Our contractors spray terraces, paddies and small plots where a tractor cannot go. They need a battery-electric crop-spraying quadcopter that two people can carry and one can set up from a pickup.

1. Quantity: 600 aircraft a year.
2. Payload: 20 litres of spray liquid, 20 kg.
3. Endurance: 9 minutes of hover with the full payload, on one charge.
4. Reserve for gusts and climbing: total lift at least 1.5 times the full take-off weight.
5. Mass with battery and empty tank: 33 kg at most.
6. Ready to fly: turning rotors within a 2.65 m square, and no more than 700 mm high on the ground.
7. Transport: it folds without tools to fit a pickup bed 1.2 m wide and 2.1 m long. The folded parts must not swing about while being handled.
8. Spraying: 4 L/min in total, with drop size adjustable in flight, over a swath of at least 4 m.
9. Ground: it lands in stubble. Apart from the landing gear, nothing may hang lower than 100 mm above the ground.
10. Battery: changed by hand in the field. Our customers own chargers for 14-cell packs, 51.8 V nominal, and will keep them.
11. Tank: filled from a can through an opening at least 70 mm wide, and lifted out without tools for washing.
12. Environment: pesticides and fertiliser solution, rain, dust and daily rinsing with water. Liquid that gets in must be able to run out again.

---

**Lift and energy**

The parts come to 29.5 kg with the battery, and leads and hoses to about 1.5 kg. The aircraft so weighs 31 kg and takes off at 51 kg. That is 51 × 9.81 = 500 N, or 125 N a rotor. The reserve of 1.5 asks for 188 N a rotor; I size everything that carries lift for 210 N.

Hover time decides the rotor. I choose a diameter of 1,040 mm. At 2,500 rpm it lifts 125 N for 5.1 N m, which is 1,335 W at the shaft and about 31 A from the battery. Four draw 4 × 31 × 51.8 = 6.4 kW. A 19 Ah pack holds 984 Wh, and nine minutes take 0.15 h × 6.4 kW = 960 Wh. Hover power goes inversely with diameter, so 900 mm rotors would draw 7.4 kW and empty the pack in 8.0 minutes. Torque grows with diameter: a similar rotor of 1,150 mm would want 5.6 N m, and the motor I have in mind is rated at 5.3.

That motor is a 100 rpm/V outrunner driving the hub directly, without a gear. At 210 N it needs 8.6 N m at 3,250 rpm, against a peak of 9.5. Two sealed 6001 bearings carry the shaft. Rated power is 7,700 W in all, or 149 A, so the battery leads are 25 mm² and the plug-in socket is good for 350 A.

The blades are PBT-GF30, which stays stiff when wet. Each turns on a bronze bush between the hub and a top plate, and rotation pulls it straight. I estimate the pull at 2.6 kN at 3,250 rpm. A spigot on each blade's sleeve stands in a reamed hole of the top plate, so plate and hub share that pull.

**Where the heavy things sit**

The liquid's centre lies 45 mm (tank full to the brim) to about 58 mm (20 litres) ahead of the rotor centre. The 6 kg battery stands upright at the tail, 157 mm behind it. The moments largely cancel: 20 × 58 against 6 × 157 kg mm. The pack slides in from the rear onto a blind-mating socket, and two sprung latches hold it. The tail must therefore stay free of arm hinges.

**Folding into a pickup bed**

Arms that fold downward would be simple, but their axes are 368 mm above the ground and even the short arm is 589 mm long. So the hinges are vertical. The front arms leave the nose and fold back by 108 degrees. The rear arms, 915 mm long, start at the middle of the body and swing in by only 24 degrees. With the blades turned in line with the arms, the folded aircraft measures 1,050 by 1,850 mm.

The long rear arm sets the loads: 210 N × 915 mm = 192 N m at the hinge. The carbon tube, 50 × 46 mm, has a section modulus of 3,480 mm³. Just beyond its root plug it carries 210 × 831 / 3,480 = 50 MPa, before the local peaks at small holes. A 6061 leaf, bolted to the plug, turns on a 12 mm steel pin in two dry bushes whose middles are 27.9 mm apart. Each bush takes 192,000 / 27.9 = 6.9 kN, or 52 MPa on its 12 × 11 mm.

The pin stands beside the tube, not across it, which leaves a 21 mm passage for cables. A conical washer under its nut gives about 8 N m of friction, so an arm stays where it is put. Sprung plungers lock the arms; ramps lift their pins on the way in. No plunger holds a front arm folded, and with the aircraft on its side the arm's weight turns the hinge with some 15 N m, more than the friction bears. So each front tube carries a hook-and-loop strap. It ties the folded arm to the locked rear arm beside it and draws it onto its rubber bumper; 460 mm from the hinge it has to hold 15 / 0.46 = 33 N.

Each rear arm also has a stop bolt in a curved slot with a knurled nut, which takes out the play. With that bolt out, the arm would also swing forward, and without the battery the aircraft would then tip onto its nose. No need asks for that fold, so the bolt's end is staked with a punch once the nut is on: the nut slackens by a turn for the inward fold, but doesn't come off by hand.

One flat plate cannot hold such an arm. Over the fork's 82 mm, 6.1 mm of aluminium has a modulus of about 505 mm³, and 192 N m would put 380 MPa on it, against a yield of 240. I split the same metal into two 3.04 mm decks, 57 mm apart. Each then carries 192 / 0.060 = 3.2 kN in its own plane, or 0.8 kN on average for the fork's four M5 screws there, and about twice that for the one nearest the pin. The space between the decks houses pumps, power board and leads.

**Liquid**

Hydraulic nozzles tie drop size to pressure, and so to flow. I use four spinning discs instead, one under each rotor, where the downwash carries the drops into the crop. Each takes 1 L/min. Bringing that to the speed of a 98 mm rim at 7,200 rpm takes 0.0167 kg/s × 36.9 m/s × 0.049 m = 0.03 N m, the small motor's rated torque. With less flow the disc may turn faster.

Two diaphragm pumps of 2.5 L/min each give 5 L/min, a quarter over the need. One serves the left heads, the other the right. Each head has an anti-drip valve.

The tank is HDPE, rotationally moulded, which suits a hollow body with a sump at 600 a year. Its shoulders lie on four rubber pads. Four thumb screws with acetal cones bear on sloping pockets and wedge it down. A self-sealing coupling and a hand-screwed sensor plug let it come away.

**Making it at 600 a year**

The decks are laser-cut 6061-T6. Rails, cross members and side walls share one extruded channel, with flanges thick enough to tap. Forks, leaves, motor seats and the hangers' clamps are also cut from extrusions, which leaves little to mill on them; motor clamps and rotor hubs are milled from solid. Blades, caps, housings and canopy are injection moulded; the deep cap threads are cut on a lathe. The skids are 25 × 1.5 mm tube, bent soft and then aged. Motors, speed controllers, pumps, battery, flight electronics, carbon tube and plungers are bought.

**Leads, assembly and service**

Each arm carries two power leads, a signal lead, the atomiser's lead and a 6 mm hose. A loose twist in the tube pays out as the arm folds. The power plugs are 10 mm across, one a pole, so that they pass the 21 mm bore. The power board sits under a splash hood, the lower deck has drain holes, and each arm tube and atomiser housing has its own.

The flight controller weighs 150 g and stands on four dampers of 0.8 N/mm. It heaves at √(3,200 / 0.15) / 2π = 23 Hz, while the blades pass at 83 Hz in loaded hover.

The frame is built up on the lower deck: rails, forks, board and pumps, then the upper deck. Arms are finished on the bench and pinned in. Skids, tank, canopy and blades follow, and the battery goes in last. The skids' screws are reached from outside.

**Against the brief**

- Quantity: met; 600 a year are 12 a week, or 12 tanks and 96 blades, which one mould for each kind can give.
- Payload: 20 kg is met in lift. By rough blocks the tank holds some 23 litres to the brim; to be confirmed by filling.
- Endurance: missed. In nine minutes the rotors alone use 98% of a new pack and spraying adds 5%, so a new pack has nothing in hand and an aged one will fall short. The pack must be larger, still of 14 cells, and sized on what it holds at the end of its life, which I take as 80%. Each kilogram adds some 3% to hover power. At the mass limit nine minutes take 0.15 h × 6.8 kW = 1,020 Wh, or 1,070 Wh with spraying, so the pack must hold 1,070 / 0.8 = 1,340 Wh, or 26 Ah. At the present pack's 164 Wh/kg that is 2.2 kg more. The front motors would then hover at about 5.6 N m, so motors of a higher rating, and heavier, must go with it. The mass limit leaves only 2 kg for both: where the frame can lose weight, or which pack holds more for its weight, has still to be worked out.
- Lift reserve: 4 × 210 / 500 = 1.68 at 31 kg, for seconds at a time, or 1.56 with the front rotors carrying 7% more than their share, as they do with the centre of mass 50 mm ahead. At the mass limit it would be 4 × 210 / 520 = 1.62, or 1.50 with that extra share. On a calculated thrust that doesn't show the reserve: the stronger motors must bring more lift, which must be measured, and the parts sized for 210 N must be checked against it.
- Mass: 31 kg as drawn, by the sum above, against 33. The larger pack makes it 31 + 2.2 = 33.2 kg before the heavier motors: missed, until the frame loses weight or a pack holds more for its own; to be weighed with both.
- Carrying and setting up: two people bear 33 / 2 = 16.5 kg each at the mass limit. Where they take hold, and whether one can unfold it from a pickup, is to be tried.
- Flying size: 1,350 + 1,040 = 2,390 mm square, against 2,650, and 605 mm high, against 700: met.
- Folded size: 1,050 × 1,850 mm without tools, in a bed of 1,200 × 2,100: met. Not swinging: missed. Pins lock the folded rear arms and straps hold the front arms, but the rotors turn freely, so they must be tied for the road. Each rotor needs a holder on its arm that lets go unharmed if the motor starts, and springs clear of the blades; the pull at which it lets go has to be found by trial.
- Spraying: 4 L/min is met, with 5 from the pumps. Drop size is adjustable, but at full flow the disc cannot pass about 7,200 rpm, so the finest drops need less flow. The swath is to be tested.
- Ground: the flexible whip aerial ends at 114 mm, the battery at 172 and the atomisers at 176, all above 100. Met.
- Battery: 14 cells, 51.8 V, changed by hand. Met, but the chargers' fit is open: the buyer must say which plugs they have, so that a lead to the pack's contacts can be added.
- Tank: 79 mm clear at the mouth of the filler's screen, and four thumb screws to slacken. Met.
- Environment: decks, arm tubes and atomisers drain, but the skids' tubes are open at the ends and don't: missed, until each has a hole in its low run. The speed controllers and spray hub are potted, but the radio is fan-cooled and has only the canopy for shelter, so a sealed one must replace it; rinsing and chemicals are to be tested.

Some weak spots remain. I estimate the centre of mass 35 to 50 mm ahead of the rotor centre, so the front motors hover at 5.4 to 5.5 N m, over their rating of 5.3, until the stronger ones are in. The rear hinge's knuckle reaches an estimated 180 MPa at 210 N, against a yield of 240; its fatigue life has still to be worked out, and the knuckle thickened if that falls short. Blade flutter stays above the working speed only if the plastic damps enough, so a pair must be spun on a stand before release.

The model that follows still lacks the larger pack with its motors, the weight saving that they call for, the rotors' holders, the skids' drain holes and the sealed radio. All of them must be in it before the first aircraft is released.

design.py (build123d, millimetres) builds the pieces and their assembly, and ends with product, the parts list, where each made piece names the folder of its shop programs. Its other words: bodies: what moves as one, the first standing still; joins: how the copies of a body hold; joints: a tree, each at 0 in the pose drawn; stops: copies that meet at the end of a range; cables: drawn only; order: each copy with the way it comes from, and how far; show: about six seconds of the product at work; carries: the load of its use; yearly: how many are made in a year; spec: the ratings, loads, sizes and flows of such a product; drives: what moves each axis; tools: tool points with their payload; balances: it walks, flies, swims or balances. Part 1 of 5:

FILE: design.py
"""Crop-spraying quadcopter, 20 litres. The nose points to -y, the aircraft's left side to +x."""

import functools
import math
from collections import namedtuple

from build123d import *


# ---- Layout
ROTOR_XY = 675  # half the rotor square
ARM_Z = 368
FRONT_SWEEP, FRONT_LENGTH = -32.5, 589  # heading of the left arm, and hinge to rotor axis
REAR_SWEEP, REAR_LENGTH = 58, 915
FRONT_FOLD, REAR_FOLD_IN = 108, 24
TUBE_D, TUBE_BORE, TUBE_END = 50, 46, 70  # the tube ends beyond the rotor axis
LEAD_HOLE_X, LEAD_HOLE_D = -69, 24  # in the tube, under the motor seat
TUBE_DRAIN_X, TUBE_DRAIN_D = -60, 4
SPRING_PIN_D, CLAMP_PIN_L, COLLAR_PIN_L = 3, 6, 8  # spring pins clock the clamps and the collar on the tube
FOLD_STRAP, FOLD_STRAP_AT = (59, 25), 452  # wound on a front tube in flight: diameter and width, and its start from the hinge. It ties the folded arm to the rear arm

# ---- Frame
FRAME_H, DECK_T = 57, 3.04
FRAME_Z0, FRAME_Z1 = ARM_Z - FRAME_H / 2, ARM_Z + FRAME_H / 2
BELLY_Z, DECK_Z = FRAME_Z0 - DECK_T, FRAME_Z1 + DECK_T
CHANNEL_W, CHANNEL_WEB, CHANNEL_FLANGE = 22, 2.5, 5.5
BAY_X = 123  # half the opening for tank and battery
RAIL_X = BAY_X + CHANNEL_W
RAIL_Y = (-300, 180)
RAIL_SCREW_X = BAY_X + CHANNEL_W / 2
RAIL_SCREW_Y = (-280, -215, -146, -106, 96, 160)
RAIL_WINDOW_Y, RAIL_WINDOW_D = (-250, -185), 36  # cable ways
FRONT_CROSS_Y, REAR_CROSS_Y = -133, 110  # rear faces of the cross members
CROSS_SCREW_X = (-95, 0, 95)
WALL_X, WALL_Y, WALL_SCREW_Y = 197, (-303, -142), (-268, -235, -160)
AERIAL_HOLE_Y = -172
POST_W, POST_R = 22, 7
POST_Y = RAIL_Y[1] + POST_W / 2
PILLAR_AT = (88, -446)
LOWER_NOSE, UPPER_NOSE = (105, -460), (85, -490)  # front corners of the decks
DECK_EDGE_X = 160
GUSSET_Y, GUSSET_R, ROOT_R = -215, 60, 16  # the decks spread a rear fork's pull
PUMP_WINDOW_AT, PUMP_WINDOW = (63, -232), (102, 128)  # a hand reaches the hose ports here
DRAINS, DRAIN_D = ((24, -304), (104, -235), (60, -170), (20, -400)), 8  # in the lower deck
LOOM_HOLE_AT, LOOM_HOLE_D = (72, -402), 26
FEED_HOLE_Y, FEED_HOLE_D, SMALL_GROMMET = -183, 38, 9.5
PLATE_T = 4.76
TAIL_PLATE_Y = (68, 180)
PAD, PAD_X, PAD_Y, PAD_SQUEEZE = (28, 50, 12), 140, (-70, 45), 0.2  # under the tank's shoulders
RETAINER_Y, RETAINER_BLOCK, BLOCK_SCREW = (-48, 30), (19.05, 15.88, 44), 17  # the blocks guide the tank's retainers

# ---- Hinge: x along the arm, the pin at y = PIN_OFFSET
PIN_OFFSET, PIN_D, PIN_HEAD, PIN_FLATS, PIN_THREAD = 36, 12, (17, 2.5), 14, 8
PIN_RELIEF, MAST_RELIEF, STEM_RELIEF = (6.2, 2.65), (9.6, 3.15), (14.5, 2)  # thread reliefs: diameter and width
PIN_WASHER, PIN_WASHER_H = (18, 8.4, 2), 2.35  # conical spring washer DIN 6796 M8, squeezed from 2.6 to 6 kN
FORK_BACK, FORK_FLANGE, FORK_TIP, FORK_Y = -23, 8, 10.5, (-35, 47)
SLOT_STOCK, SLOT_R, SLOT_LEAD = 0.8, 0.8, 0.8  # the fork's slot is milled, 0.1 wider than the leaf with its bushes, and has a lead-in
FORK_SCREW_X, FORK_SCREW_Y = -18, (-26, 10, 26, 40)  # only the long rear arms take the fourth screw
DOWEL, DOWEL_Y, DECK_LIP = (4, 10), 18, -9.5  # a dowel in each deck sets the fork upright; the decks' edges
PLUG_SINK = (9, 5.5)  # counterbores of the plug's screws
LEAF_T, LEAF_H, LEAF_END, LEAF_R, KNUCKLE_R = 22, 38.9, -32, 6, 13  # a rear rotor's 210 N put 6.9 kN on each bush
KNUCKLE_BLEND = 12
LEAF_BACK, LEAF_HEEL, STOP_PLAY = -9, -20, 0.3  # only the heel meets the fork, and not before the lock has dropped in
BUSH_D, BUSH_L, BUSH_FLANGE, BUSH_SINK = 14, 12, 20, 15.6  # flanged composite bush 12 x 14 x 12
PILOT_D, PILOT_L = 25, 4
LOOM_BUSH_L, LOOM_BUSH_FLANGE = 9.5, (28, 1)  # nylon bushes with round mouths lead the loom through fork and leaf
PLUG_SCREW = (13.5, 12.5)
PLUG_COLLAR, PLUG_GRIP, PLUG_FLOOR, PLUG_BORE, PLUG_THROAT = 3, 70, 19, 37, 21
TUBE_START = LEAF_T / 2 + PLUG_COLLAR
CROSS_BOLT_X = 55
LOCK_Y, LOCK_THREAD, LOCK_THREAD_L, LOCK_PIN, LOCK_TRAVEL = -25, 10, 8, 6, 6  # mini index plunger M10 x 1
LOCK_HEX, LOCK_KNOB, LOCK_SEAT, LOCK_SINK = (13, 3.5), (21, 11), (6.1, 6), 7.2
LEAF_RAMP, RAMP_ANGLE, RAMP_OUT = 5, 30, 0.5  # a ramp on each side of the heel lifts the lock's sprung pin; it runs out as a cone whose axis is outside the leaf
COLLAR_AT, COLLAR_D, COLLAR_T = 93, 60, 12.7  # from the rear hinge
COLLAR_RAMP = 4.5  # at 45 degrees on both top edges, as far as the notch
NOTCH_AT, NOTCH = 15, (6.6, 5)  # inboard on the collar's top; it runs along the arm, so that the lock's reach may stray
GLUE_HOLE_D, GLUE_HOLE_AT = 3, (150, 185)  # in the collar's outer side: diameter and angles
# A bolt in the collar's horn runs in a slot of the stay. The slot's end stops the arm at its flight position, and the nut clamps it there;
# the bolt's end is staked, so that the nut slackens but stays on
BOLT_AT, HORN_END, HORN_UNDER, HORN_PAD, HORN_PLAY = 41, 47, 20, 13, 0.1
STOP_BOLT, STOP_BOLT_HEAD, STOP_BOLT_NECK, STOP_NUT = (6, 30), (14, 2), 6, (20, 8)
STAY_SLOT_W, STAY_SLOT_PLAY, STAY_SLOT_RUN, SCALLOP_X, SCALLOP_R = 7, 0.3, 1, 148, 40  # the upper deck gives way to the folded horn
STAY_T, STAY_ROOT, STAY_TIP, STAY_PITCH = 7.94, 40, 11, 24

# ---- Motor end: x outward along the arm from the rotor axis, z from the arm's axis
CLAMP_BORE, CLAMP_D, CLAMP_L, CLAMP_X = 50.1, 56, 29, 38.5
SLIT, JAW_T, JAW_Z, JAW_SCREW_Z, CLAMP_BLEND = 2, 7, -40, -35.2, 6.5
RIB_Y, RIB_Z = 17.5, 36
SEAT_X, SEAT_W, SEAT_Z = (-85.5, 53), 58, (25.5, 50)
SEAT_WALL, SEAT_ROOF, SEAT_LEDGE, SEAT_SCREW_Z = 3, 4, 2, 31
SEAT_NOTCH_X, SEAT_NOTCH = 24, (11.1, 2.5)  # water runs out of the seat between the clamps
PHASE_X, PHASE_Y = -68, (-15, 0, 15)
COVER_T, HOOD_L, HOOD_W, HOOD_H, COVER_LIP = 2, 14, 50, 11, 3
ESC, ESC_SCREW_X, ESC_SINK = (100, 44, 9.5), 45, 3.5
MOTOR_D, MOTOR_TOP, MOTOR_FOOT_D, MOTOR_FOOT_H = 108, 50, 96, 9  # heights from the seat
MOTOR_BOLTS, HUB_BOLTS = 28, 22  # squares of four M4
STATOR_D, STATOR_Z, STATOR_TEETH, MAGNETS = 96, (15, 35), 36, 42
SHAFT_D, BEARING_D, BEARING_W, BEARING_Z = 12, 28, 8, (6, 32)  # 6001 bearings
BELL_VENTS, BELL_SEAM = 18, (2.5, 0.6)  # the seam's height over the bell's rim, and its width
LEAD_OUTLET, LEAD_OUTLET_X = (24, 26, 6.5), -58  # the leads leave the motor's foot by a block
HUB_Z = SEAT_Z[1] + MOTOR_TOP
HUB_D, HUB_BASE, HUB_H, HUB_POST_D, HUB_BORE, HUB_LATTICE_D = 44, 6, 7.5, 20, 12, 4.5
HUB_BLEND = HUB_H - HUB_BASE  # the radius at the posts' feet, where the blades bend the hub once a turn
HUB_SLOT_R, HUB_SLOT_W, HUB_SLOT_ARC = 9.5, 3.2, 110
BLADE_PIVOT, BLADE_FOLD = 35, (143, 154)  # it folds so far back and forward
EYE, EYE_H, EYE_HOLE, EYE_DRAFT = (25, 27), 12, 16, 1.5  # the hole takes a bush 10 x 16 x 12
EYE_SHIFT = 1.3  # the oval's wall is thin where the root backs it, so that no lump forms there
ROOT_T, ROOT_RIB = 5.5, (3.6, 36)  # the rib's width, and how far it runs from the pivot
WASHER_T, SLEEVE_D, SLEEVE_HOLE, SLEEVE_PLAY = 0.5, 10, 6.2, 0.06
CORD, CORD_GAP = 3, 2.4  # the O-ring that brakes a blade, squeezed by a fifth
SLEEVE_L = CORD_GAP + EYE_H + 2 * WASHER_T
SLEEVE_SPIGOT, SLEEVE_SPIGOT_PLAY, SLEEVE_LEAD = (8, 2.7), 0.04, 0.2  # it stands in a reamed hole of the hub plate, which so ties the two blades' pull
HUB_PLATE_W, HUB_PLATE_WAIST = 20, 16
# Blade sections: radius, leading and trailing edge across, their heights, thickness, and how far the root's slab has become the aerofoil.
# The neck is centred on the pull, 2.6 kN at 3250 rpm; the blade lies 2 over it, so that the pull relieves the bending there
BLADE_ROWS = [(50, 13, -13, 0, 0, ROOT_T, 0), (55, 13, -13, 0.2, 0.2, 5.7, 0), (62, 13, -13.5, 1.2, 0.8, 5.9, 0), (74, 13.5, -15.5, 2.8, 0.4, 5.9, 0.1),
              (90, 14.5, -25, 5.8, -4.8, 5.9, 0.7), (108, 15, -35, 7.8, -10, 5.9, 1), (126, 15, -38, 8.2, -11.8, 5.9, 1), (160, 15, -37, 7.6, -11, 5.9, 1),
              (220, 15, -33.5, 7, -8, 5.9, 1), (300, 15, -28.5, 6.2, -5, 5.8, 1), (400, 14.5, -21.5, 5.4, -2.2, 4.8, 1), (520, 14, -13, 4.6, 0, 2.8, 1)]
# Thickness along the chord, of the slab and of the aerofoil, whose mass lies well forward against flutter
BLADE_PROFILE = ((0, 0, 0), (0.1, 0.85, 0.85), (0.22, 1, 1), (0.5, 1, 0.53), (0.78, 1, 0), (0.9, 0.85, 0), (1, 0, 0))
ROOT_LAND, BLADE_NOSE, BLADE_TAIL = 3, 2, 0.9  # lands on the edges
END_CAP_X, END_CAP_WALL, END_BOSS, END_RIBS = 56, 2.5, (30, 7), 8
END_SCREW_X, END_SCREW_D = 63.5, 2.9  # a tapping screw on each side
EAR_W, EAR_Z, VALVE_X, VALVE_D = 15, -43, 63.5, 8
VALVE_THREAD_L, VALVE_ENDS = 27, (-13, 36)  # the spigots' tips, from the ear's underside
HOSE_NUT, HOSE_NUT_Z = (10, 11), 21.5  # it clamps the hose on the upper spigot

# ---- Atomiser
HANG_CLAMP_L, HANG_CLAMP_D, HANG_Z, HANG_JAW = 47, 58, -46, 7
HANG_CROSS_X, HANG_CROSS_Z, HANG_SCREW_X, HANG_PIN_X = 10, -34, 18, 11
# A silicone boot seals the atomiser's lead in the stem's top, and stands loose in clamp and tube, above what may run there
HEAD_LEAD_D, LINER_D, LINER_HOLE, LINER_TOP = 4, 6.5, 8.5, -18
LINER_SEAT, LINER_FOOT, LINER_RIB = (10, 6), 8.8, (10.6, 1.6)  # the counterbore; the foot in it, and its two ribs
HEAD_PLUG, HEAD_PLUG_AT = (7, 34), (8, -11, 2)  # a sealed in-line plug, which passes the stem and is mated at the tube's open end
HANGER = (62, 26)
# The stem is run home in the lid. The hanger is turned on it until the inlet faces the valve, and the nut locks it there
STEM_D, STEM_BORE, STEM_THREAD, STEM_SPIGOT, STEM_FLATS = 24, 8, 16, 7.5, (22, 8)  # the spanner's flats
STEM_NUT, STEM_SPARE = (22, 4), 1  # clocking takes half of the thread that is spare at each end
STEM_FLARE = (26, 3)  # the blend at its foot
HANGER_Z, STEM_FOOT = HANG_Z - STAY_T, -108
LID_D, LID_H, LID_ROOF, LID_BEVEL, LID_SCREW_R = 66, 14, 8, (5, 3), 23
POT_TOP = STEM_FOOT - LID_ROOF
POT_D, POT_WALL, POT_FLOOR, POT_BEAD, POT_WAIST = 62, 2.5, 32, 42, 52  # depths from its top
FLARE_D, FLARE_DEPTH = 86, 61
LID_GASKET_T, LID_GAP = 1.5, 1.2  # the bosses stop the lid when its gasket is squeezed by a fifth
WEEP_D, WEEP_AT = 2, (25.5, 120)  # in the floor: radius and angle
INLET_RIB = (2.2, 21)  # its width, and the depth where it runs out
SPINNER_D, SPINNER_H, SPINNER_BOLTS, SPINDLE_D = 35, 22, 29, 6
# The motor's lead runs round the end of a guard wall, rises behind it, and crosses over the bell in a notch that the lid shuts
GUARD_R, GUARD_T, GUARD_ARC = 20, 2.2, 80  # it runs back from the second boss
GUARD_NOTCH, GUARD_NOTCH_AT = (5.5, 9), 155  # its width, and its depth under the lid; its angle
SEAL = (6, 16, 7)  # rotary shaft seal
THREE_WAYS = (60, 180, 300)
INLET_D, INLET_WALL, INLET_L, INLET_AT, INLET_OUT = 4.5, 0.5, 42, (30.5, -47), 24  # where it passes the wall
DISC_D, DISC_Z, DISC_T, DISC_RIM, DISC_TEETH, DISC_HUB = 98, -185, 2.5, (3, 10), 72, (15, 10)
SPIGOT_D, SPIGOT_FLAT, SPIGOT_PLAY = 5, 2, 0.02
DISC_CORE_D, DISC_CORE_GROOVE = 9, (7.6, 2)  # a knurled steel hub is moulded in, so that nut and shoulder clamp only metal

# ---- Skids
SKID_D, SKID_WALL, SKID_BEND, SKID_X = 25, 1.5, 55, 272
SLEEVE_OD, SLEEVE_BORE, SKID_SLEEVE_L, SKID_SLEEVE_Y = 31, 24.4, 108, (-253, 185)
SKID_Z = SLEEVE_OD / 2
CLIP_D, CLIP_L, CLIP_OFFSET, CLIP_REACH, CLIP_PITCH = 32, 28, 17, 22, 14
CLIP_FOOT, CLIP_JAW = 8, 8
CLINCH_HOLE = 6.4  # self-clinching nuts M5 inside the frame take the clips' screws
CLIP_REAR_Y, CLIP_FRONT_Y, CLIP_REAR_Z = (90, 152), (-295,), 353.5
CLIP_REAR_X, CLIP_FRONT_Z = RAIL_X + PLATE_T + CLIP_OFFSET, BELLY_Z - CLIP_OFFSET
SKID_LEAN = math.atan2(SKID_X - CLIP_REAR_X, CLIP_REAR_Z - SKID_Z)
CLIP_FRONT_X = SKID_X - (CLIP_FRONT_Z - SKID_Z) * math.tan(SKID_LEAN)
SKID_CORNERS = [(-274, CLIP_FRONT_Z), (-345, CLIP_FRONT_Z), (-450, 140), (-372, SKID_Z), (342, SKID_Z),
                (212, CLIP_REAR_Z), (70, CLIP_REAR_Z)]  # y and z

# ---- Tank: facets as a point and an outward normal, on the left half
TANK_WALL, TANK_R, TANK_BLEND, SHOULDER_Z, TANK_TOP, SUMP_Z = 3, 8, 2, DECK_Z + PAD[2] - PAD_SQUEEZE, 553, 249
TANK_SIDE, TANK_TAPER = ((181, 0, 412), (1, 0, -0.1)), ((191, 40, 510), (1, 0.55, -0.1))
TANK_CROWN, TANK_ROOF = ((0, 0, TANK_TOP), (0, 0, 1)), ((72, 0, TANK_TOP), (0.41, 0, 1))
TANK_BODY = [TANK_SIDE, TANK_TAPER, TANK_CROWN, TANK_ROOF, ((0, 0, SHOULDER_Z), (0, 0, -1)), ((0, 80, 0), (0, 1, 0)),
             ((0, -300, 0), (0, -1, 0)), ((86, -300, 0), (1.07, -1, 0)), ((0, -174, TANK_TOP), (0, -0.5, 1)),
             ((44, -172, TANK_TOP), (0.24, -0.42, 1))]
TANK_TAIL = [TANK_TAPER, TANK_CROWN, TANK_ROOF, ((0, 50, 0), (0, -1, 0)), ((0, 206, 0), (0, 1, 0)), ((0, 80, 473), (0, 0.28, -1))]
TANK_SUMP = [((120, 0, 340), (1, 0, -0.02)), ((120, 0, 300), (1, 0, -0.4)), ((0, 0, SUMP_Z), (0, 0, -1)), ((0, 0, 440), (0, 0, 1)),
             ((0, 80, 0), (0, 1, 0)), ((0, -129, 0), (0, -1, 0)), ((0, -26, SUMP_Z), (0, -1, -1.05))]
PLINTH_Z = 573
TANK_PLINTH = [((0, 0, PLINTH_Z), (0, 0, 1)), ((0, 0, 530), (0, 0, -1)), ((63, 0, PLINTH_Z), (1, 0, 0.15)), ((0, 224, PLINTH_Z), (0, 1, 0)),
               ((63, 58, PLINTH_Z), (1, -0.7, 0.15)), ((0, 15, PLINTH_Z), (0, -1, 0.15)), ((63, 196, PLINTH_Z), (1, 1, 0)),
               ((0, 206, 537), (0, 0.8, -1))]
HANDLE_W, HANDLE_R = 32, 6
HANDLE = [(-200, 532), (-138, 602), (-6, 602), (40, 532)]  # y and z
HANDLE_EYE = [(-164, 532), (-124, 581), (-18, 581), (12, 532)]
TICK_Y, TICK_Z, TICK = 48, range(430, 510, 16), (9, 3, 0.6)  # the level scale
# A retainer's acetal cone lies on the lower slope of a pocket, and wedges the tank onto its pads. Its head is clear of the rail and its tip
# of the pocket's floor, each by the spare travel, which takes up 1.5 in the tank's height
RETAINER_D, RETAINER_L, RETAINER_HEAD, RETAINER_SPARE = 10, 35, (24, 5), 4
RETAINER_TIP, RETAINER_NOSE, RETAINER_SLOPE = 6, 7, math.tan(math.radians(20))
DIMPLE_FLOOR, DIMPLE_DEPTH = 5, 9
DIMPLE = [(DIMPLE_FLOOR, 0), (DIMPLE_FLOOR + DIMPLE_DEPTH * RETAINER_SLOPE, DIMPLE_DEPTH), (17.5, 16)]  # radius and height over the floor
DIMPLE_X, DIMPLE_Z = RAIL_X - RETAINER_L, ARM_Z + DIMPLE_FLOOR + RETAINER_SPARE * RETAINER_SLOPE - RETAINER_TIP / 2
Neck = namedtuple("Neck", "y d mouth z cap_d cap_h ribs")
FILLER = Neck(166, 100, 82, 599, 110, 30, 28)
VENT = Neck(65, 57, 44, 592, 67, 23, 18)
OUTLET = VENT._replace(y=27, z=230)
NECKS = (FILLER, VENT, OUTLET)
NECK_PITCH, NECK_TURNS, THREAD_TOP = 5, 2, 5  # the thread ends so far under the neck's top
THREAD_H, THREAD_CREST, THREAD_FLANK, THREAD_PLAY = 2.5, 1.6, 15, 0.2  # trapezoidal; neck and cap overlap by 2.1
CAP_WALL, CAP_DISH, CAP_PLAY, CAP_RUNOUT, CAP_LEAD, GASKET_T, GASKET_GAP, GASKET_W = 3, 0.6, 0.4, 6.5, 1.5, 3, 2, 6
CAP_RING, DISH_SIDES = (38, 3), 8  # a ring, by diameter and width, is raised in the filler cap's eight-sided dish
BREATHER_D, AIR_HOLE_D, AIR_HOLE_R = 6, 2, 5.6  # in the filler cap
DRAIN_Y, SENSOR_Y, ELBOW_THREAD, SENSOR_THREAD, ELBOW_DROP = -11, 8.5, 10, 8, 11  # in the outlet cap

# ---- Canopy. Rows: y, crease x, then valley, shoulder and side as x and z, skirt x
CANOPY_WALL, CANOPY_Z, CANOPY_SILL = 2.5, 323, DECK_Z + 0.5
CANOPY_ROWS = [(-545, 64, (104, 374), (128, 358), (140, 340), 143), (-470, 73, (120, 399), (154, 379), (169, 350), 173),
               (-410, 80, (128, 420), (167, 399), (182, 366), 186), (-335, 88, (137, 442), (175, 422), (190, 390), 195),
               (-255, 97, (146, 461), (181, 439), (195, 404), 199), (-175, 106, (155, 477), (185, 451), (197, 412), 201)]
CANOPY_ROOF = ((0, -302, 486), (0, -0.275, 1))
CANOPY_FRONT = ((0, -538, CANOPY_Z), (0, -1, 0.04))
CANOPY_CHEEK = ((92, -538, CANOPY_Z), (0.70, -0.67, 0.25))
CANOPY_BACK = [(0, -302), (87, -302), (212, -168.5)]  # in plan, round the tank
CANOPY_NOTCH = [(-160, CANOPY_SILL), (-383, CANOPY_SILL), (-397.5, 388), (-399.5, 350), (-384, 337), (-384, 300)]  # y and z
FRONT_WINDOW = [(50, 402), (76, 343)]  # corners as x and z
SIDE_WINDOW = [(78, 395), (119, 386), (143, 348), (100, 338)]
FRONT_BEVEL = [(56, 407), (82, 337)]
SIDE_BEVEL, BEVEL_DEPTH = [(77.5, 395.5), (122, 389), (154, 339), (99.5, 336)], 1.6
PANE_T, PANE_LAP = 2, 3
LENS, LENS_Y = (82, 26), -316
CANOPY_BOSS, CANOPY_BOSS_D = (58, -478), 8
CANOPY_SCREW_Y, CANOPY_SCREW_Z, CANOPY_SIDE_X = -202, 408, 196.2
LUG, LUG_T, LUG_X, LUG_SCREW_X = (18, 12, 13), 4, 193.4, 182

# ---- Battery, aerials, camera and electronics
BATTERY_W, BATTERY_Y, BATTERY_Z, BATTERY_HEAD = 240, (114, 200), (172, 457), 254
BATTERY_PLAY, BATTERY_LEDGE, BATTERY_STOP_X = 0.5, 8, 85  # it runs on the frame between its head and a ledge
BATTERY_RAMP, BATTERY_HANDLE = (15, 4.5), (160, 40, 20)  # both have a lead-in; the handle is level with the guides
BATTERY_SEAM_Z, BATTERY_SEAM, BATTERY_CATCH = 428, 1, (12, 4, 44)  # the lid's seam, and its two catches a side: width, height and pitch
LATCH_Y, LATCH_H, LATCH_NOSE, LATCH_TRAVEL = (165, RAIL_Y[1] - 0.4), 24, 6.5, 7  # the pack's latches catch in front of the posts
LATCH_DEPTH, LATCH_TAB = 30, (8, 28)
SOCKET, SOCKET_PIN, SOCKET_PIN_Z, SOCKET_SCREW_X = (76, 18, 42), (12, 14, 20), 11, 30
SIGNAL_PLUG_X, SIGNAL_PLUG_D = -18, 12  # pre-charge and CAN contacts
MAST_AT, MAST_D, MAST_H, MAST_WING, MAST_STEP, MAST_THREAD = (238, -167), 26, 48, (40, 7), 6, 12  # the wings end a step under its top
MAST_FOOT, MAST_STUD, MAST_BORE, MAST_CROSS_Z = (22, 34), 15.5, 6, -21
BUMPER, BUMPER_GROOVE = (19, 3), 3.15  # an O-ring on the foot stops the folded front arm
GNSS, GNSS_STUD = (24, 40), 13
WHIP_AT, WHIP_L = (160, -195), 222
CAMERA, CAMERA_Y, CAMERA_Z, LAMP_X = (98, 30, 31), -473, 289, 34
BRACKET_T, BRACKET_W, BRACKET_BACK, BRACKET_SCREW = DECK_T, 56, -434, (18, -446)
BOARD, BOARD_CORNER, BOARD_Y, BOARD_HOLE, STANDOFF_H = (150, 100, 2), 6, -378, (40, 42), 10
CONTROLLER, CONTROLLER_Y, BUFFER_AT = (96, 66, 22), -345, (56, 24)
# Hollow silicone dampers, 0.3 N/mm across and 0.8 along: the controller sways at 14 Hz and heaves at 23; the blades pass at 65 Hz and more
BUFFER, BUFFER_D, BUFFER_WALL, BUFFER_END = 22, 18, 1.2, (10, 6.5)
RADIO, RADIO_Y = (70, 48, 18), -432
MODULE, MODULE_AT = (36, 56, 16), (104, -345)  # converter and spray hub
PUMP_X, PUMP_Y, PUMP_HEAD, PUMP_FOOT, PUMP_SCREW_Y = 64, -272, (44, 40, 44), (36, 64, 12), (-8, 34)
PUMP_AXIS, INSERT_L, PUSH_IN = 28, 10.5, 18  # a 10 mm push-in port takes 18 of tube
PUMP_Z = FRAME_Z0 + PUMP_AXIS
# Each pole of an arm has a 6 mm bullet plug of its own, which passes the hinge's bushes and the tube's grommet
ARM_SOCKET, ARM_PLUG, PLUG_NOSE = (18, 10, 11), (10, 22), (8, 12)
SOCKET_Y0, SOCKET_PITCH, SOCKET_TAIL_X, SOCKET_TAIL_D = -6, 11, (61, 66.5), 3.4  # on the board: rear arm, then front arm, plus before minus
TERMINALS, OUTLET_PLUG_AT, XT30_ROOM = ((0, 30), (0, 6)), (18, -41), 11  # the battery's plus and minus; the XT30 plugs
# The lugs are bolted onto raised brass terminals, under spring washers: no laminate is in the clamp
TERMINAL, TERMINAL_THREAD, TERMINAL_PINS, TERMINAL_PITCH = (16, 16, 11), 9, 6, 2.54
TERMINAL_PIN, TERMINAL_HOLE = (1.13, 3.5), 1.5  # the square pins' corners bite into the plated holes
LUG_WASHER, LUG_WASHER_H = (14, 6.4, 1.5), 1.7  # conical spring washer DIN 6796 M6, squeezed from 2
CABLE_LUG, CABLE_LUG_L, CABLE_LUG_D, BATTERY_LEAD_D = (14, 3), 38, 10, 9  # tubular lug DIN 46235 25-6: palm, length, barrel
CAPACITOR, CAPACITOR_SPARE = (12.5, 20), 4  # a can may be 1.5 taller, and its vent wants 2
SPLASH_WALL, SPLASH_ROOM, SPLASH_PLAY, SPLASH_DRAFT, SPLASH_WELL = 2, CAPACITOR[1] + CAPACITOR_SPARE, 1, 2, 10  # the board's splash hood
METER, METER_Y, METER_SCREW_X = (26, 36), -236, 7

# ---- Threads and standard fasteners. Screws and studs in tapped metal go in with medium thread locker; the thumb screws have a nylon patch
PITCH = {3: 0.5, 4: 0.7, 5: 0.8, 6: 1, 8: 1.25, 10: 1.5, 12: 1.75}
CLEAR = {3: 3.4, 4: 4.5, 5: 5.5, 6: 6.6, 10: 11}
HEADS = {"ISO4762": {3: (5.5, 3), 4: (7, 4), 5: (8.5, 5)}, "ISO7380": {3: (5.7, 1.65), 4: (7.6, 2.2), 5: (9.5, 2.75), 6: (10.5, 3.3)}}
SUNK_HEAD = {4: (8.96, 2.48)}  # ISO 10642
KEY = {3: 2, 4: 2.5, 5: 3, 6: 4}
NUTS = {4: (7, 3.2, 5), 5: (8, 4.7, 6.2), 6: (10, 5.2, 7), 8: (13, 6.8, 9.2)}

UP, DOWN = (0, 0, 1), (0, 0, -1)
ON_BASE = (Align.CENTER, Align.CENTER, Align.MIN)
HANGING = (Align.CENTER, Align.CENTER, Align.MAX)
SIDES = (1, -1)

# A hole: "plain" and "reamed" ones of d, "tapped" ones with thread size d; blind ones end in the drill's point, "flat" ones don't
Drilled = namedtuple("Drilled", "at along d depth kind blind sink pitch", defaults=("plain", False, None, None))


def core_size(hole):
    return round(hole.d - (hole.pitch or PITCH[hole.d]), 1) if hole.kind == "tapped" else hole.d


def drilled_depth(hole):
    return hole.depth + (2 * (hole.pitch or PITCH[hole.d]) if hole.kind == "tapped" and hole.blind else 0)


def drill(holes):
    """Cuts the holes into the part being built."""
    for hole in holes:
        r, core, deep = hole.d / 2, core_size(hole) / 2, drilled_depth(hole)
        mouth = [(hole.sink / 2, -0.5), (hole.sink / 2, 0), (r, hole.sink / 2 - r)] if hole.sink else [(r, -0.5)]
        tip = [(core, hole.depth), (core, deep)] if deep > hole.depth else []
        point = 0.6 * core if hole.blind and hole.kind != "flat" else 0
        add(turned([(0, -0.5), *mouth, (r, hole.depth), *tip, (0, deep + point)]).moved(Plane(hole.at, z_dir=hole.along).location), mode=Mode.SUBTRACT)


def drilled(blank, holes):
    with BuildPart() as part:
        add(blank)
        drill(holes)
    return part.part


def turned(outline):
    """The solid that an outline of (radius, z) sweeps about z."""
    with BuildPart() as part:
        with BuildSketch(Plane.XZ):
            Polygon(*outline, align=None)
        revolve(axis=Axis.Z)
    return part.part


def both_sides(half):
    """An outline from its half on +x."""
    return [*half, *((-x, y) for x, y in reversed(half) if x)]


def mirrored(places):
    return [(side * x, y) for side in SIDES for x, y in places]


def corners(x, y):
    return [(a * x, b * y) for a in SIDES for b in SIDES]


def polar(radius, angle):
    return radius * math.cos(math.radians(angle)), radius * math.sin(math.radians(angle))


def pointing(at, way):
    """The place of a screw whose head bears at this point and whose shank points this way."""
    return Plane(at, z_dir=-Vector(way)).location


def flat(place, x=0, y=0):
    point = (place * Pos(x, y, 0)).position
    return point.X, point.Y


# ---- Where the arms lie: front left, front right, rear left, rear right
Arm = namedtuple("Arm", "name side front length motor hinge fork spin")


def lay_arm(name, side, front):
    sweep, length = (FRONT_SWEEP, FRONT_LENGTH) if front else (REAR_SWEEP, REAR_LENGTH)
    motor = Pos(side * ROTOR_XY, -ROTOR_XY if front else ROTOR_XY, ARM_Z) * Rot(0, 0, sweep if side > 0 else 180 - sweep)
    hinge = motor * Pos(-length, 0, 0) * Rot(0 if (side > 0) == front else 180, 0, 0)
    fork = hinge * Pos(0, PIN_OFFSET, 0) * Rot(0, 0, 0 if front else -REAR_FOLD_IN) * Pos(0, -PIN_OFFSET, 0)
    return Arm(name, side, front, length, motor, hinge, fork, -1 if (side > 0) == front else 1)


ARMS = [lay_arm("front left", 1, True), lay_arm("front right", -1, True), lay_arm("rear left", 1, False), lay_arm("rear right", -1, False)]
FRONT_FORK, REAR_FORK = ARMS[0].fork, ARMS[2].fork
STAY_X, STAY_Y = flat(ARMS[2].hinge, COLLAR_AT, -NOTCH_AT)
BOLT_X, BOLT_Y = flat(ARMS[2].hinge, COLLAR_AT, -BOLT_AT)
STAY_SCREW_Y = tuple(STAY_Y + side * STAY_PITCH / 2 for side in SIDES)


# ======== Frame: sections are drawn in x and y and run along z
def extruded(section, start, end):
    """Adds the section from z = start to end to the part being built."""
    extrude(section.moved(Pos(0, 0, start)), amount=end - start, dir=UP)


def channel_section():
    """The web's outer face on x = 0, open toward -x."""
    with BuildSketch() as section:
        Rectangle(CHANNEL_W, FRAME_H, align=(Align.MAX, Align.CENTER))
        with Locations((-CHANNEL_WEB, 0)):
            RectangleRounded(2 * CHANNEL_W, FRAME_H - 2 * CHANNEL_FLANGE, 2, align=(Align.MAX, Align.CENTER), mode=Mode.SUBTRACT)
    return section.sketch


def flange_holes(stations, x=-CHANNEL_W / 2):
    return [Drilled((x, side * FRAME_H / 2, z), (0, -side, 0), 5, CHANNEL_FLANGE + 1, "tapped") for side in SIDES for z in stations]


def web_holes(places, d, kind="plain"):
    return [Drilled((0, y, z), (-1, 0, 0), d, CHANNEL_WEB + 1, kind) for y, z in places]


def channel(span, holes):
    with BuildPart() as part:
        extruded(channel_section(), *span)
        drill(holes)
    return part.part


CLIP_REAR_SCREWS = [(CLIP_REAR_Z + CLIP_REACH - ARM_Z, y + side * CLIP_PITCH / 2) for y in CLIP_REAR_Y for side in SIDES]
RAIL_HOLES = (flange_holes(RAIL_SCREW_Y + STAY_SCREW_Y) + web_holes(mirrored(CLIP_REAR_SCREWS), CLINCH_HOLE)
              + web_holes([(0, y) for y in RAIL_WINDOW_Y], RAIL_WINDOW_D) + web_holes([(0, y) for y in RETAINER_Y], CLEAR[RETAINER_D])
              + web_holes([(0, y + side * BLOCK_SCREW) for y in RETAINER_Y for side in SIDES], CLEAR[4]))
CROSS_SPAN = (-BAY_X, BAY_X)
FRONT_CROSS_HOLES = flange_holes(CROSS_SCREW_X)
REAR_CROSS_HOLES = (flange_holes(CROSS_SCREW_X) + web_holes(mirrored([(SOCKET_PIN_Z, 0)]), SOCKET_PIN[0] + 4) + web_holes([(0, SIGNAL_PLUG_X)], SIGNAL_PLUG_D)
                    + web_holes([(0, side * SOCKET_SCREW_X) for side in SIDES], CLEAR[4]))
WALL_HOLES = flange_holes(WALL_SCREW_Y) + flange_holes([CANOPY_SCREW_Y], LUG_SCREW_X - WALL_X) + web_holes([(0, AERIAL_HOLE_Y)], SMALL_GROMMET)


def make_rail():
    return channel(RAIL_Y, RAIL_HOLES)


def make_front_cross_member():
    return channel(CROSS_SPAN, FRONT_CROSS_HOLES)


def make_rear_cross_member():
    return channel(CROSS_SPAN, REAR_CROSS_HOLES)


def make_side_wall():
    return channel(WALL_Y, WALL_HOLES)


BLOCK_HOLES = [Drilled((RETAINER_BLOCK[0] / 2, 0, 0), (-1, 0, 0), RETAINER_D, RETAINER_BLOCK[0] + 1, "tapped"),
               *(Drilled((RETAINER_BLOCK[0] / 2, 0, side * BLOCK_SCREW), (-1, 0, 0), 4, 10, "tapped", True) for side in SIDES)]


def make_retainer_block():
    with BuildPart() as block:
        Box(*RETAINER_BLOCK)
        drill(BLOCK_HOLES)
    return block.part


def post_section():
    """Square at the front, where the battery's latch catches."""
    with BuildSketch() as section:
        Rectangle(POST_W, POST_W)
        fillet(section.vertices().group_by(Axis.Y)[-1], POST_R)
        fillet(section.vertices().group_by(Axis.Y)[0], 1)
    return section.sketch


POST_HOLES = [Drilled((0, 0, side * FRAME_H / 2), (0, 0, -side), 5, 11, "tapped", True) for side in SIDES]


def make_post():
    with BuildPart() as post:
        extruded(post_section(), -FRAME_H / 2, FRAME_H / 2)
        drill(POST_HOLES)
    return post.part


POSTS = mirrored([(RAIL_SCREW_X, POST_Y), PILLAR_AT])
WALL_SCREW_X = WALL_X - CHANNEL_W / 2
DECK_SCREWS = [*mirrored([*((RAIL_SCREW_X, y) for y in RAIL_SCREW_Y), *((WALL_SCREW_X, y) for y in WALL_SCREW_Y),
                          *(flat(fork, FORK_SCREW_X, y) for fork, count in ((FRONT_FORK, 3), (REAR_FORK, 4)) for y in FORK_SCREW_Y[:count])]),
               *((x, y - CHANNEL_W / 2) for y in (FRONT_CROSS_Y, REAR_CROSS_Y) for x in CROSS_SCREW_X), *POSTS]
STAY_SCREWS = mirrored([(RAIL_SCREW_X, y) for y in STAY_SCREW_Y])
LUG_SCREWS = mirrored([(LUG_SCREW_X, CANOPY_SCREW_Y)])
CLIP_FRONT_SCREWS = mirrored([(CLIP_FRONT_X - CLIP_REACH, y + side * CLIP_PITCH / 2) for y in CLIP_FRONT_Y for side in SIDES])
STANDOFFS = [(x, BOARD_Y + y) for x, y in corners(*BOARD_HOLE)]
BUFFERS = [(x, CONTROLLER_Y + y) for x, y in corners(*BUFFER_AT)]
PUMP_SCREWS = mirrored([(PUMP_X, PUMP_Y + y) for y in PUMP_SCREW_Y])
BRACKET_SCREWS = mirrored([BRACKET_SCREW])
CAMERA_LEAD_AT = (-44, BRACKET_SCREW[1])
METER_SCREWS = mirrored([(METER_SCREW_X, METER_Y)])


DOWELS = [flat(arm.fork, FORK_SCREW_X, DOWEL_Y) for arm in ARMS]
STOW_LOCK_X = flat(REAR_FORK, 0, LOCK_Y)[0]


def rear_lip(x):
    """Where the decks' edge along the rear fork has this x."""
    (x0, y0), (x1, y1) = (flat(REAR_FORK, DECK_LIP, y) for y in FORK_Y)
    return x, y0 + (y1 - y0) * (x - x0) / (x1 - x0)


def deck_outline(nose, ear, root):
    """Half of a deck's rim, from the nose to the tail; it covers the forks' webs and leaves their pins free. A third number is a corner's radius."""
    tail = POST_Y + POST_W / 2
    return [nose, flat(FRONT_FORK, FORK_SCREW_X, FORK_Y[0] - 8), *(flat(FRONT_FORK, DECK_LIP, y) for y in FORK_Y), (WALL_X, WALL_Y[0]),
            *ear, flat(REAR_FORK, DECK_LIP, FORK_Y[1]), *root, (DECK_EDGE_X, TAIL_PLATE_Y[0]), (RAIL_X + PLATE_T, TAIL_PLATE_Y[0] + 16),
            (RAIL_X + PLATE_T, TAIL_PLATE_Y[1]), (RAIL_X, tail), (BAY_X, tail), (BAY_X, REAR_CROSS_Y, 12)]


def deck_sketch(nose, ear, root):
    half = [(*corner, 2)[:3] for corner in deck_outline(nose, ear, root)]
    with BuildSketch() as deck:
        Polygon(*both_sides([(x, y) for x, y, _ in half]), align=None)
        for x, y, radius in half:
            fillet([deck.vertices().sort_by_distance((side * x, y, 0))[0] for side in SIDES], radius)
        with Locations((0, (FRONT_CROSS_Y + REAR_CROSS_Y - CHANNEL_W) / 2)):
            RectangleRounded(2 * BAY_X, REAR_CROSS_Y - CHANNEL_W - FRONT_CROSS_Y, 6, mode=Mode.SUBTRACT)
        with Locations(*DECK_SCREWS, *STAY_SCREWS, *LUG_SCREWS):
            Circle(CLEAR[5] / 2, mode=Mode.SUBTRACT)
        with Locations(*DOWELS):
            Circle(DOWEL[0] / 2 + 0.05, mode=Mode.SUBTRACT)
    return deck.sketch


def plate(sketch, thickness, holes=()):
    with BuildPart() as part:
        extruded(sketch, 0, thickness)
        drill(holes)
    return part.part


def lower_deck_sketch():
    gusset = [(WALL_X, GUSSET_Y, GUSSET_R), (*flat(REAR_FORK, FORK_BACK - 4, FORK_Y[1]), 6)]
    round_lock = [(*rear_lip(STOW_LOCK_X + DECK_LIP), -DECK_LIP), (STOW_LOCK_X + DECK_LIP, -96, ROOT_R), (DECK_EDGE_X, -76, ROOT_R)]
    with BuildSketch() as deck:
        add(deck_sketch(LOWER_NOSE, gusset, round_lock))
        with Locations(*CLIP_FRONT_SCREWS):
            Circle(CLINCH_HOLE / 2, mode=Mode.SUBTRACT)
        with Locations(*mirrored(DRAINS)):
            Circle(DRAIN_D / 2, mode=Mode.SUBTRACT)
        with Locations(*STANDOFFS, *PUMP_SCREWS, *BRACKET_SCREWS, *METER_SCREWS):
            Circle(CLEAR[4] / 2, mode=Mode.SUBTRACT)
        with Locations(WHIP_AT):
            Circle(CLEAR[6] / 2, mode=Mode.SUBTRACT)
        with Locations((0, FEED_HOLE_Y)):
            Circle(FEED_HOLE_D / 2, mode=Mode.SUBTRACT)
        with Locations(CAMERA_LEAD_AT):
            Circle(SMALL_GROMMET / 2, mode=Mode.SUBTRACT)
    return deck.sketch


def upper_deck_sketch():
    x, y = MAST_AT
    with BuildSketch() as deck:
        add(deck_sketch(UPPER_NOSE, [(WALL_X, y - 32, ROOT_R), (x + 8, y - 21), (x + 14, y - 8), (x + 14, y + 8), (x + 8, y + 21)], [(*rear_lip(DECK_EDGE_X), ROOT_R)]))
        with Locations(*mirrored([MAST_AT])):
            Circle(MAST_THREAD / 2 + 0.25, mode=Mode.SUBTRACT)
        with Locations(*BUFFERS):
            Circle(CLEAR[4] / 2, mode=Mode.SUBTRACT)
        with Locations(*mirrored([CANOPY_BOSS])):
            Circle(2, mode=Mode.SUBTRACT)
        with Locations(*mirrored([LOOM_HOLE_AT])):
            Circle(LOOM_HOLE_D / 2, mode=Mode.SUBTRACT)
        with Locations(*mirrored([(SCALLOP_X + SCALLOP_R, STAY_Y)])):
            Circle(SCALLOP_R, mode=Mode.SUBTRACT)
        with Locations(*mirrored([PUMP_WINDOW_AT])):
            RectangleRounded(*PUMP_WINDOW, 12, mode=Mode.SUBTRACT)
    return deck.sketch


def make_lower_deck():
    return plate(lower_deck_sketch(), DECK_T)


def make_upper_deck():
    return plate(upper_deck_sketch(), DECK_T)


def tail_plate_sketch():
    """x is the height over the arms' plane, y runs along the rail."""
    with BuildSketch() as sketch:
        with Locations((0, sum(TAIL_PLATE_Y) / 2)):
            RectangleRounded(FRAME_H - 0.4, TAIL_PLATE_Y[1] - TAIL_PLATE_Y[0], 4)
        with Locations(*CLIP_REAR_SCREWS):
            Circle(CLEAR[5] / 2, mode=Mode.SUBTRACT)
    return sketch.sketch


def make_tail_plate():
    return plate(tail_plate_sketch(), PLATE_T)


def pad_sketch():
    with BuildSketch() as sketch:
        RectangleRounded(*PAD[:2], 3)
    return sketch.sketch


def make_tank_pad():
    return plate(pad_sketch(), PAD[2])


def clip_section():
    """The skid's clip: the tube on the origin, the frame's face at y = CLIP_OFFSET, the flanges toward +x."""
    with BuildSketch() as section:
        Circle(CLIP_D / 2)
        with Locations((0, CLIP_OFFSET)):
            Rectangle(CLIP_REACH + 7, CLIP_FOOT + SLIT + CLIP_JAW, align=(Align.MIN, Align.MAX))
        Circle(SKID_D / 2 + 0.05, mode=Mode.SUBTRACT)
    return section.sketch


CLIP_GRIP = CLIP_FOOT + SLIT + CLIP_JAW
CLIP_HOLES = [Drilled((CLIP_REACH, CLIP_OFFSET, side * CLIP_PITCH / 2), (0, -1, 0), CLEAR[5], CLIP_GRIP + 0.1) for side in SIDES]


def make_skid_clip():
    with BuildPart() as clip:
        extruded(clip_section(), -CLIP_L / 2, CLIP_L / 2)
        with Locations((0, CLIP_OFFSET - CLIP_FOOT, 0)):
            Box(CLIP_D, SLIT, CLIP_L, align=(Align.MIN, Align.MAX, Align.CENTER), mode=Mode.SUBTRACT)
        drill(CLIP_HOLES)
    return clip.part


def mast_section():
    with BuildSketch() as section:
        Circle(MAST_D / 2)
        RectangleRounded(MAST_WING[1], MAST_WING[0], 2)
        with PolarLocations(MAST_D / 2 + 0.5, 4, start_angle=45):
            Circle(3, mode=Mode.SUBTRACT)  # flutes
        Circle((MAST_THREAD - PITCH[MAST_THREAD]) / 2, mode=Mode.SUBTRACT)
    return section.sketch


MAST_HOLES = [Drilled((0, 0, z), (0, 0, way), MAST_THREAD, 16, "tapped", True) for z, way in ((0, 1), (MAST_H, -1))]


def make_mast():
    with BuildPart() as mast:
        extruded(mast_section(), 0, MAST_H)
        add(ring(2 * MAST_WING[0], MAST_D - 0.4, MAST_STEP).moved(Pos(0, 0, MAST_H - MAST_STEP)), mode=Mode.SUBTRACT)
        drill(MAST_HOLES)
    return mast.part


BUMPER_Z = ARM_Z - FRAME_Z1

MAST_FOOT_OUTLINE = [(MAST_BORE / 2, MAST_STUD), (MAST_THREAD / 2 - 1, MAST_STUD), (MAST_THREAD / 2, MAST_STUD - 1), (MAST_THREAD / 2, MAST_RELIEF[1]),
                     (MAST_RELIEF[0] / 2, MAST_RELIEF[1]), (MAST_RELIEF[0] / 2, 0), (MAST_FOOT[0] / 2, 0),
                     *((d / 2, BUMPER_Z + way * BUMPER_GROOVE / 2) for d, way in ((MAST_FOOT[0], 1), (BUMPER[0], 1), (BUMPER[0], -1), (MAST_FOOT[0], -1))),
                     (MAST_FOOT[0] / 2, 2 - MAST_FOOT[1]), (MAST_FOOT[0] / 2 - 2, -MAST_FOOT[1]), (MAST_BORE / 2, -MAST_FOOT[1])]
MAST_FOOT_HOLES = [Drilled((MAST_FOOT[0] / 2, 0, MAST_CROSS_Z), (-1, 0, 0), 7, MAST_FOOT[0] + 1)]  # for the lead and a tommy bar


def make_mast_foot():
    with BuildPart() as foot:
        add(turned(MAST_FOOT_OUTLINE))
        drill(MAST_FOOT_HOLES)
    return foot.part


def lug_section():
    """The canopy's lug: its outer face on x = 0, standing on y = 0."""
    with BuildSketch() as section:
        Rectangle(LUG[0], LUG_T - 1, align=(Align.MAX, Align.MIN))
        Rectangle(LUG_T, LUG[2], align=(Align.MAX, Align.MIN))
    return section.sketch


LUG_HOLES = [Drilled((LUG_SCREW_X - LUG_X, 0, 0), (0, 1, 0), CLEAR[5], LUG_T),
             Drilled((0, CANOPY_SCREW_Z - DECK_Z, 0), (-1, 0, 0), 4, LUG_T + 0.1, "tapped")]


def make_canopy_lug():
    with BuildPart() as lug:
        extruded(lug_section(), -LUG[1] / 2, LUG[1] / 2)
        drill(LUG_HOLES)
    return lug.part


BRACKET_DROP, BRACKET_R, CAMERA_SCREW_X = BELLY_Z - CAMERA_Z + 10, 4, 18


def make_camera_bracket():
    """Its top face on z = 0, its front face on y = 0."""
    reach = BRACKET_BACK - CAMERA_Y
    with BuildPart() as bracket:
        with BuildSketch(Plane.YZ) as profile:
            Polygon((reach, 0), (0, 0), (0, -BRACKET_DROP), (BRACKET_T, -BRACKET_DROP), (BRACKET_T, -BRACKET_T), (reach, -BRACKET_T), align=None)
            fillet(profile.vertices().sort_by_distance((0, 0, 0))[0], BRACKET_R + BRACKET_T)
            fillet(profile.vertices().sort_by_distance((BRACKET_T, -BRACKET_T, 0))[0], BRACKET_R)
        extrude(amount=BRACKET_W / 2, both=True)
        drill([Drilled((x, y - CAMERA_Y, 0), DOWN, CLEAR[4], BRACKET_T + 1) for x, y in BRACKET_SCREWS])
        drill([Drilled((side * CAMERA_SCREW_X, 0, CAMERA_Z - BELLY_Z), (0, 1, 0), CLEAR[4], BRACKET_T + 1) for side in SIDES])
    return bracket.part


SOCKETS_Y = [SOCKET_Y0 - k * SOCKET_PITCH for k in range(4)]


def terminal_pins():
    return GridLocations(TERMINAL_PITCH, TERMINAL_PITCH, TERMINAL_PINS, TERMINAL_PINS)


def board_sketch():
    with BuildSketch() as sketch:
        RectangleRounded(*BOARD[:2], BOARD_CORNER)
        with Locations(*corners(*BOARD_HOLE)):
            Circle(2.15, mode=Mode.SUBTRACT)
        with Locations(*TERMINALS), terminal_pins():
            Circle(TERMINAL_HOLE / 2, mode=Mode.SUBTRACT)
        with Locations(*mirrored([(x, y) for x in SOCKET_TAIL_X for y in SOCKETS_Y])):
            Circle(SOCKET_TAIL_D / 2 + 0.05, mode=Mode.SUBTRACT)
    return sketch.sketch


def make_distribution_board():
    return plate(board_sketch(), BOARD[2])


# The hood stands on the board's top, z = 0. Its wall toward the pumps is unbroken, and its rim is clear of the deck
SPLASH_RIM, SPLASH_TOP = 1 - BOARD[2] - STANDOFF_H, SPLASH_ROOM + SPLASH_WALL


def hood_body(wall=0):
    """The hood's outside, or with a wall, the room under it; a well reaches down to each of the board's screws."""
    slope = math.tan(math.radians(SPLASH_DRAFT))
    grow = SPLASH_PLAY + SPLASH_WALL - wall - SPLASH_RIM * slope
    with BuildPart() as body:
        with BuildSketch(Plane.XY.offset(SPLASH_RIM)):
            RectangleRounded(BOARD[0] + 2 * grow, BOARD[1] + 2 * grow, BOARD_CORNER + grow - 2)
        extrude(amount=SPLASH_TOP - SPLASH_RIM - wall, taper=SPLASH_DRAFT)
        fillet(body.edges().group_by(Axis.Z)[-1], SPLASH_WALL + 1 - wall)
        with Locations(*((x, y, SPLASH_WALL - wall) for x, y in corners(*BOARD_HOLE))):
            Cone(SPLASH_WELL / 2 - 0.5 + wall, SPLASH_WELL / 2 + wall, SPLASH_TOP, align=ON_BASE, mode=Mode.SUBTRACT)
    return body.part


def hood_notches():
    """The ways for plugs and leads: each has a heading, a place along the wall, a width and a height. The battery's leads are gripped in theirs."""
    middle, width = (SOCKETS_Y[0] + SOCKETS_Y[-1]) / 2, SOCKETS_Y[0] - SOCKETS_Y[-1] + ARM_SOCKET[1]
    notches = [(0, middle, width, ARM_SOCKET[2]), (180, -middle, width, ARM_SOCKET[2]), *((0, y, BATTERY_LEAD_D - 0.8, BATTERY_LEAD_D - 1) for _, y in TERMINALS),
               *((-90, side * OUTLET_PLUG_AT[0], XT30_ROOM, XT30_ROOM) for side in SIDES)]
    with BuildPart() as cores:
        for heading, along, wide, high in notches:
            with BuildSketch(Plane((0, 0, 0), x_dir=polar(1, heading + 90), z_dir=polar(1, heading)).offset(BOARD[heading == -90] / 2 - 1)):
                Polygon(*((along + x, z) for x, z in both_sides([(wide / 2 + 0.8, SPLASH_RIM), (wide / 2 + 0.3, high + 0.5)])), align=None)
            extrude(amount=8, dir=(*polar(1, heading), 0))
    return cores.part


def make_board_hood():
    with BuildPart() as hood:
        add(hood_body())
        add(hood_body(SPLASH_WALL), mode=Mode.SUBTRACT)
        add(hood_notches(), mode=Mode.SUBTRACT)
        drill([Drilled((x, y, SPLASH_WALL), DOWN, CLEAR[4], SPLASH_WALL + 0.5) for x, y in corners(*BOARD_HOLE)])
    return hood.part


# ======== Hinges
SLOT_W, SLOT_FLOOR = FRAME_H - 2 * FORK_FLANGE, -KNUCKLE_R - STOP_PLAY


def fork_section(stock=0):
    """x along the arm, y upright; the profile runs across the arm. It is extruded with stock in its slot."""
    with BuildSketch() as section:
        with Locations((FORK_TIP, 0)):
            Rectangle(FORK_TIP - FORK_BACK, FRAME_H, align=(Align.MAX, Align.CENTER))
        with Locations((SLOT_FLOOR + stock, 0)):
            RectangleRounded(2 * LEAF_T, SLOT_W - 2 * stock, SLOT_R + stock, align=(Align.MIN, Align.CENTER), mode=Mode.SUBTRACT)
        if not stock:
            chamfer(section.vertices().group_by(Axis.X)[-1].sort_by(Axis.Y)[1:3], SLOT_LEAD)
    return section.sketch


DOWEL_DEPTH = DOWEL[1] - 3
FORK_HOLES = [Drilled((0, FRAME_H / 2, PIN_OFFSET), (0, -1, 0), PIN_D, FRAME_H + 1, "reamed", sink=PIN_D + 1),
              Drilled((FORK_BACK, 0, 0), (1, 0, 0), PILOT_D, SLOT_FLOOR - FORK_BACK + 1),
              *(Drilled((0, side * FRAME_H / 2, LOCK_Y), (0, -side, 0), LOCK_THREAD, FORK_FLANGE + 1, "tapped", pitch=1) for side in SIDES),
              *(Drilled((FORK_SCREW_X, side * FRAME_H / 2, DOWEL_Y), (0, -side, 0), DOWEL[0], DOWEL_DEPTH + 1, "reamed", True) for side in SIDES),
              *(Drilled((FORK_SCREW_X, side * FRAME_H / 2, y), (0, -side, 0), 5, 11, "tapped", True) for side in SIDES for y in FORK_SCREW_Y)]


def make_fork():
    with BuildPart() as fork:
        extruded(fork_section(), *FORK_Y)
        drill(FORK_HOLES)
    return fork.part


def leaf_section():
    with BuildSketch() as section:
        Polygon((-KNUCKLE_R, LEAF_END), (LEAF_T / 2, LEAF_END), (LEAF_T / 2, PIN_OFFSET), (LEAF_BACK, PIN_OFFSET),
                (LEAF_BACK, LEAF_HEEL + 1), (-KNUCKLE_R, LEAF_HEEL), align=None)
        fillet(section.vertices().group_by(Axis.Y)[0], LEAF_R)
        with Locations((0, PIN_OFFSET)):
            Circle(KNUCKLE_R)
        for x, radius in ((LEAF_BACK, KNUCKLE_BLEND), (LEAF_T / 2, LEAF_R)):
            fillet(section.vertices().sort_by_distance((x, PIN_OFFSET - math.sqrt(KNUCKLE_R ** 2 - x ** 2), 0))[0], radius)
    return section.sketch


LEAF_HOLES = [*(Drilled((0, PIN_OFFSET, side * LEAF_H / 2), (0, 0, -side), BUSH_D, LEAF_H / 2 + 1, "reamed", sink=BUSH_SINK) for side in SIDES),
              Drilled((LEAF_T / 2, 0, 0), (-1, 0, 0), PILOT_D, LEAF_T + 1),
              *(Drilled((0, LOCK_Y, side * LEAF_H / 2), (0, 0, -side), *LOCK_SEAT, blind=True, sink=LOCK_SINK) for side in SIDES),
              *(Drilled((LEAF_BACK, y, z), (1, 0, 0), *PLUG_SINK, "flat", True) for y, z in corners(*PLUG_SCREW)),
              *(Drilled((LEAF_T / 2, y, z), (-1, 0, 0), CLEAR[5], LEAF_T) for y, z in corners(*PLUG_SCREW))]

RAMP_TIP_X, RAMP_TIP_Z = (LEAF_RAMP + RAMP_OUT) / math.tan(math.radians(RAMP_ANGLE)) - KNUCKLE_R, LEAF_H / 2 + RAMP_OUT


def make_leaf():
    with BuildPart() as leaf:
        extruded(leaf_section(), -LEAF_H / 2, LEAF_H / 2)
        for side in SIDES:
            with BuildSketch(Plane.XZ.offset(-LEAF_HEEL)) as ramp:
                Polygon((-KNUCKLE_R, side * (LEAF_H / 2 - LEAF_RAMP)), (RAMP_TIP_X, side * RAMP_TIP_Z), (-KNUCKLE_R, side * RAMP_TIP_Z), align=None)
            extrude(amount=LEAF_HEEL - LEAF_END, dir=(0, -1, 0), mode=Mode.SUBTRACT)
            revolve(ramp.sketch, Axis((0, LEAF_HEEL, side * RAMP_TIP_Z), (1, 0, 0)), mode=Mode.SUBTRACT)
        drill(LEAF_HOLES)
    return leaf.part


# The plug runs along z from the leaf's face; 0.15 of bond line in the tube, 0.1 of play on the pilot
PLUG_R, PLUG_L = TUBE_BORE / 2 - 0.15, PLUG_COLLAR + PLUG_GRIP
PLUG_OUTLINE = [(PLUG_THROAT / 2 + 0.8, -PILOT_L), (PILOT_D / 2 - 0.55, -PILOT_L), (PILOT_D / 2 - 0.05, 0.5 - PILOT_L), (PILOT_D / 2 - 0.05, 0), (TUBE_D / 2, 0),
                (TUBE_D / 2, PLUG_COLLAR), (PLUG_R, PLUG_COLLAR), (PLUG_R, PLUG_L - 1), (PLUG_R - 1, PLUG_L), (PLUG_BORE / 2, PLUG_L),
                (PLUG_BORE / 2, PLUG_FLOOR), (PLUG_THROAT / 2 + 2, PLUG_FLOOR), (PLUG_THROAT / 2, PLUG_FLOOR - 2), (PLUG_THROAT / 2, 1.5 - PILOT_L)]
PLUG_HOLES = [*(Drilled((x, y, 0), UP, 5, 12, "tapped", True) for x, y in corners(*PLUG_SCREW)),
              Drilled((0, -PLUG_R, CROSS_BOLT_X - LEAF_T / 2), (0, 1, 0), 4, 5, "tapped")]


def make_root_plug():
    with BuildPart() as plug:
        add(turned(PLUG_OUTLINE))
        drill(PLUG_HOLES)
    return plug.part


# The pin hangs from its head and has 0.04 of play once plated. Its shoulder stays inside the lower lug, so that the nut
# draws both lugs onto the bushes' flanges: their friction, about 8 N m, keeps an arm where it is put
PIN_R, PIN_SHANK, PIN_TAIL = PIN_D / 2 - 0.03, FRAME_H - 0.8, 14
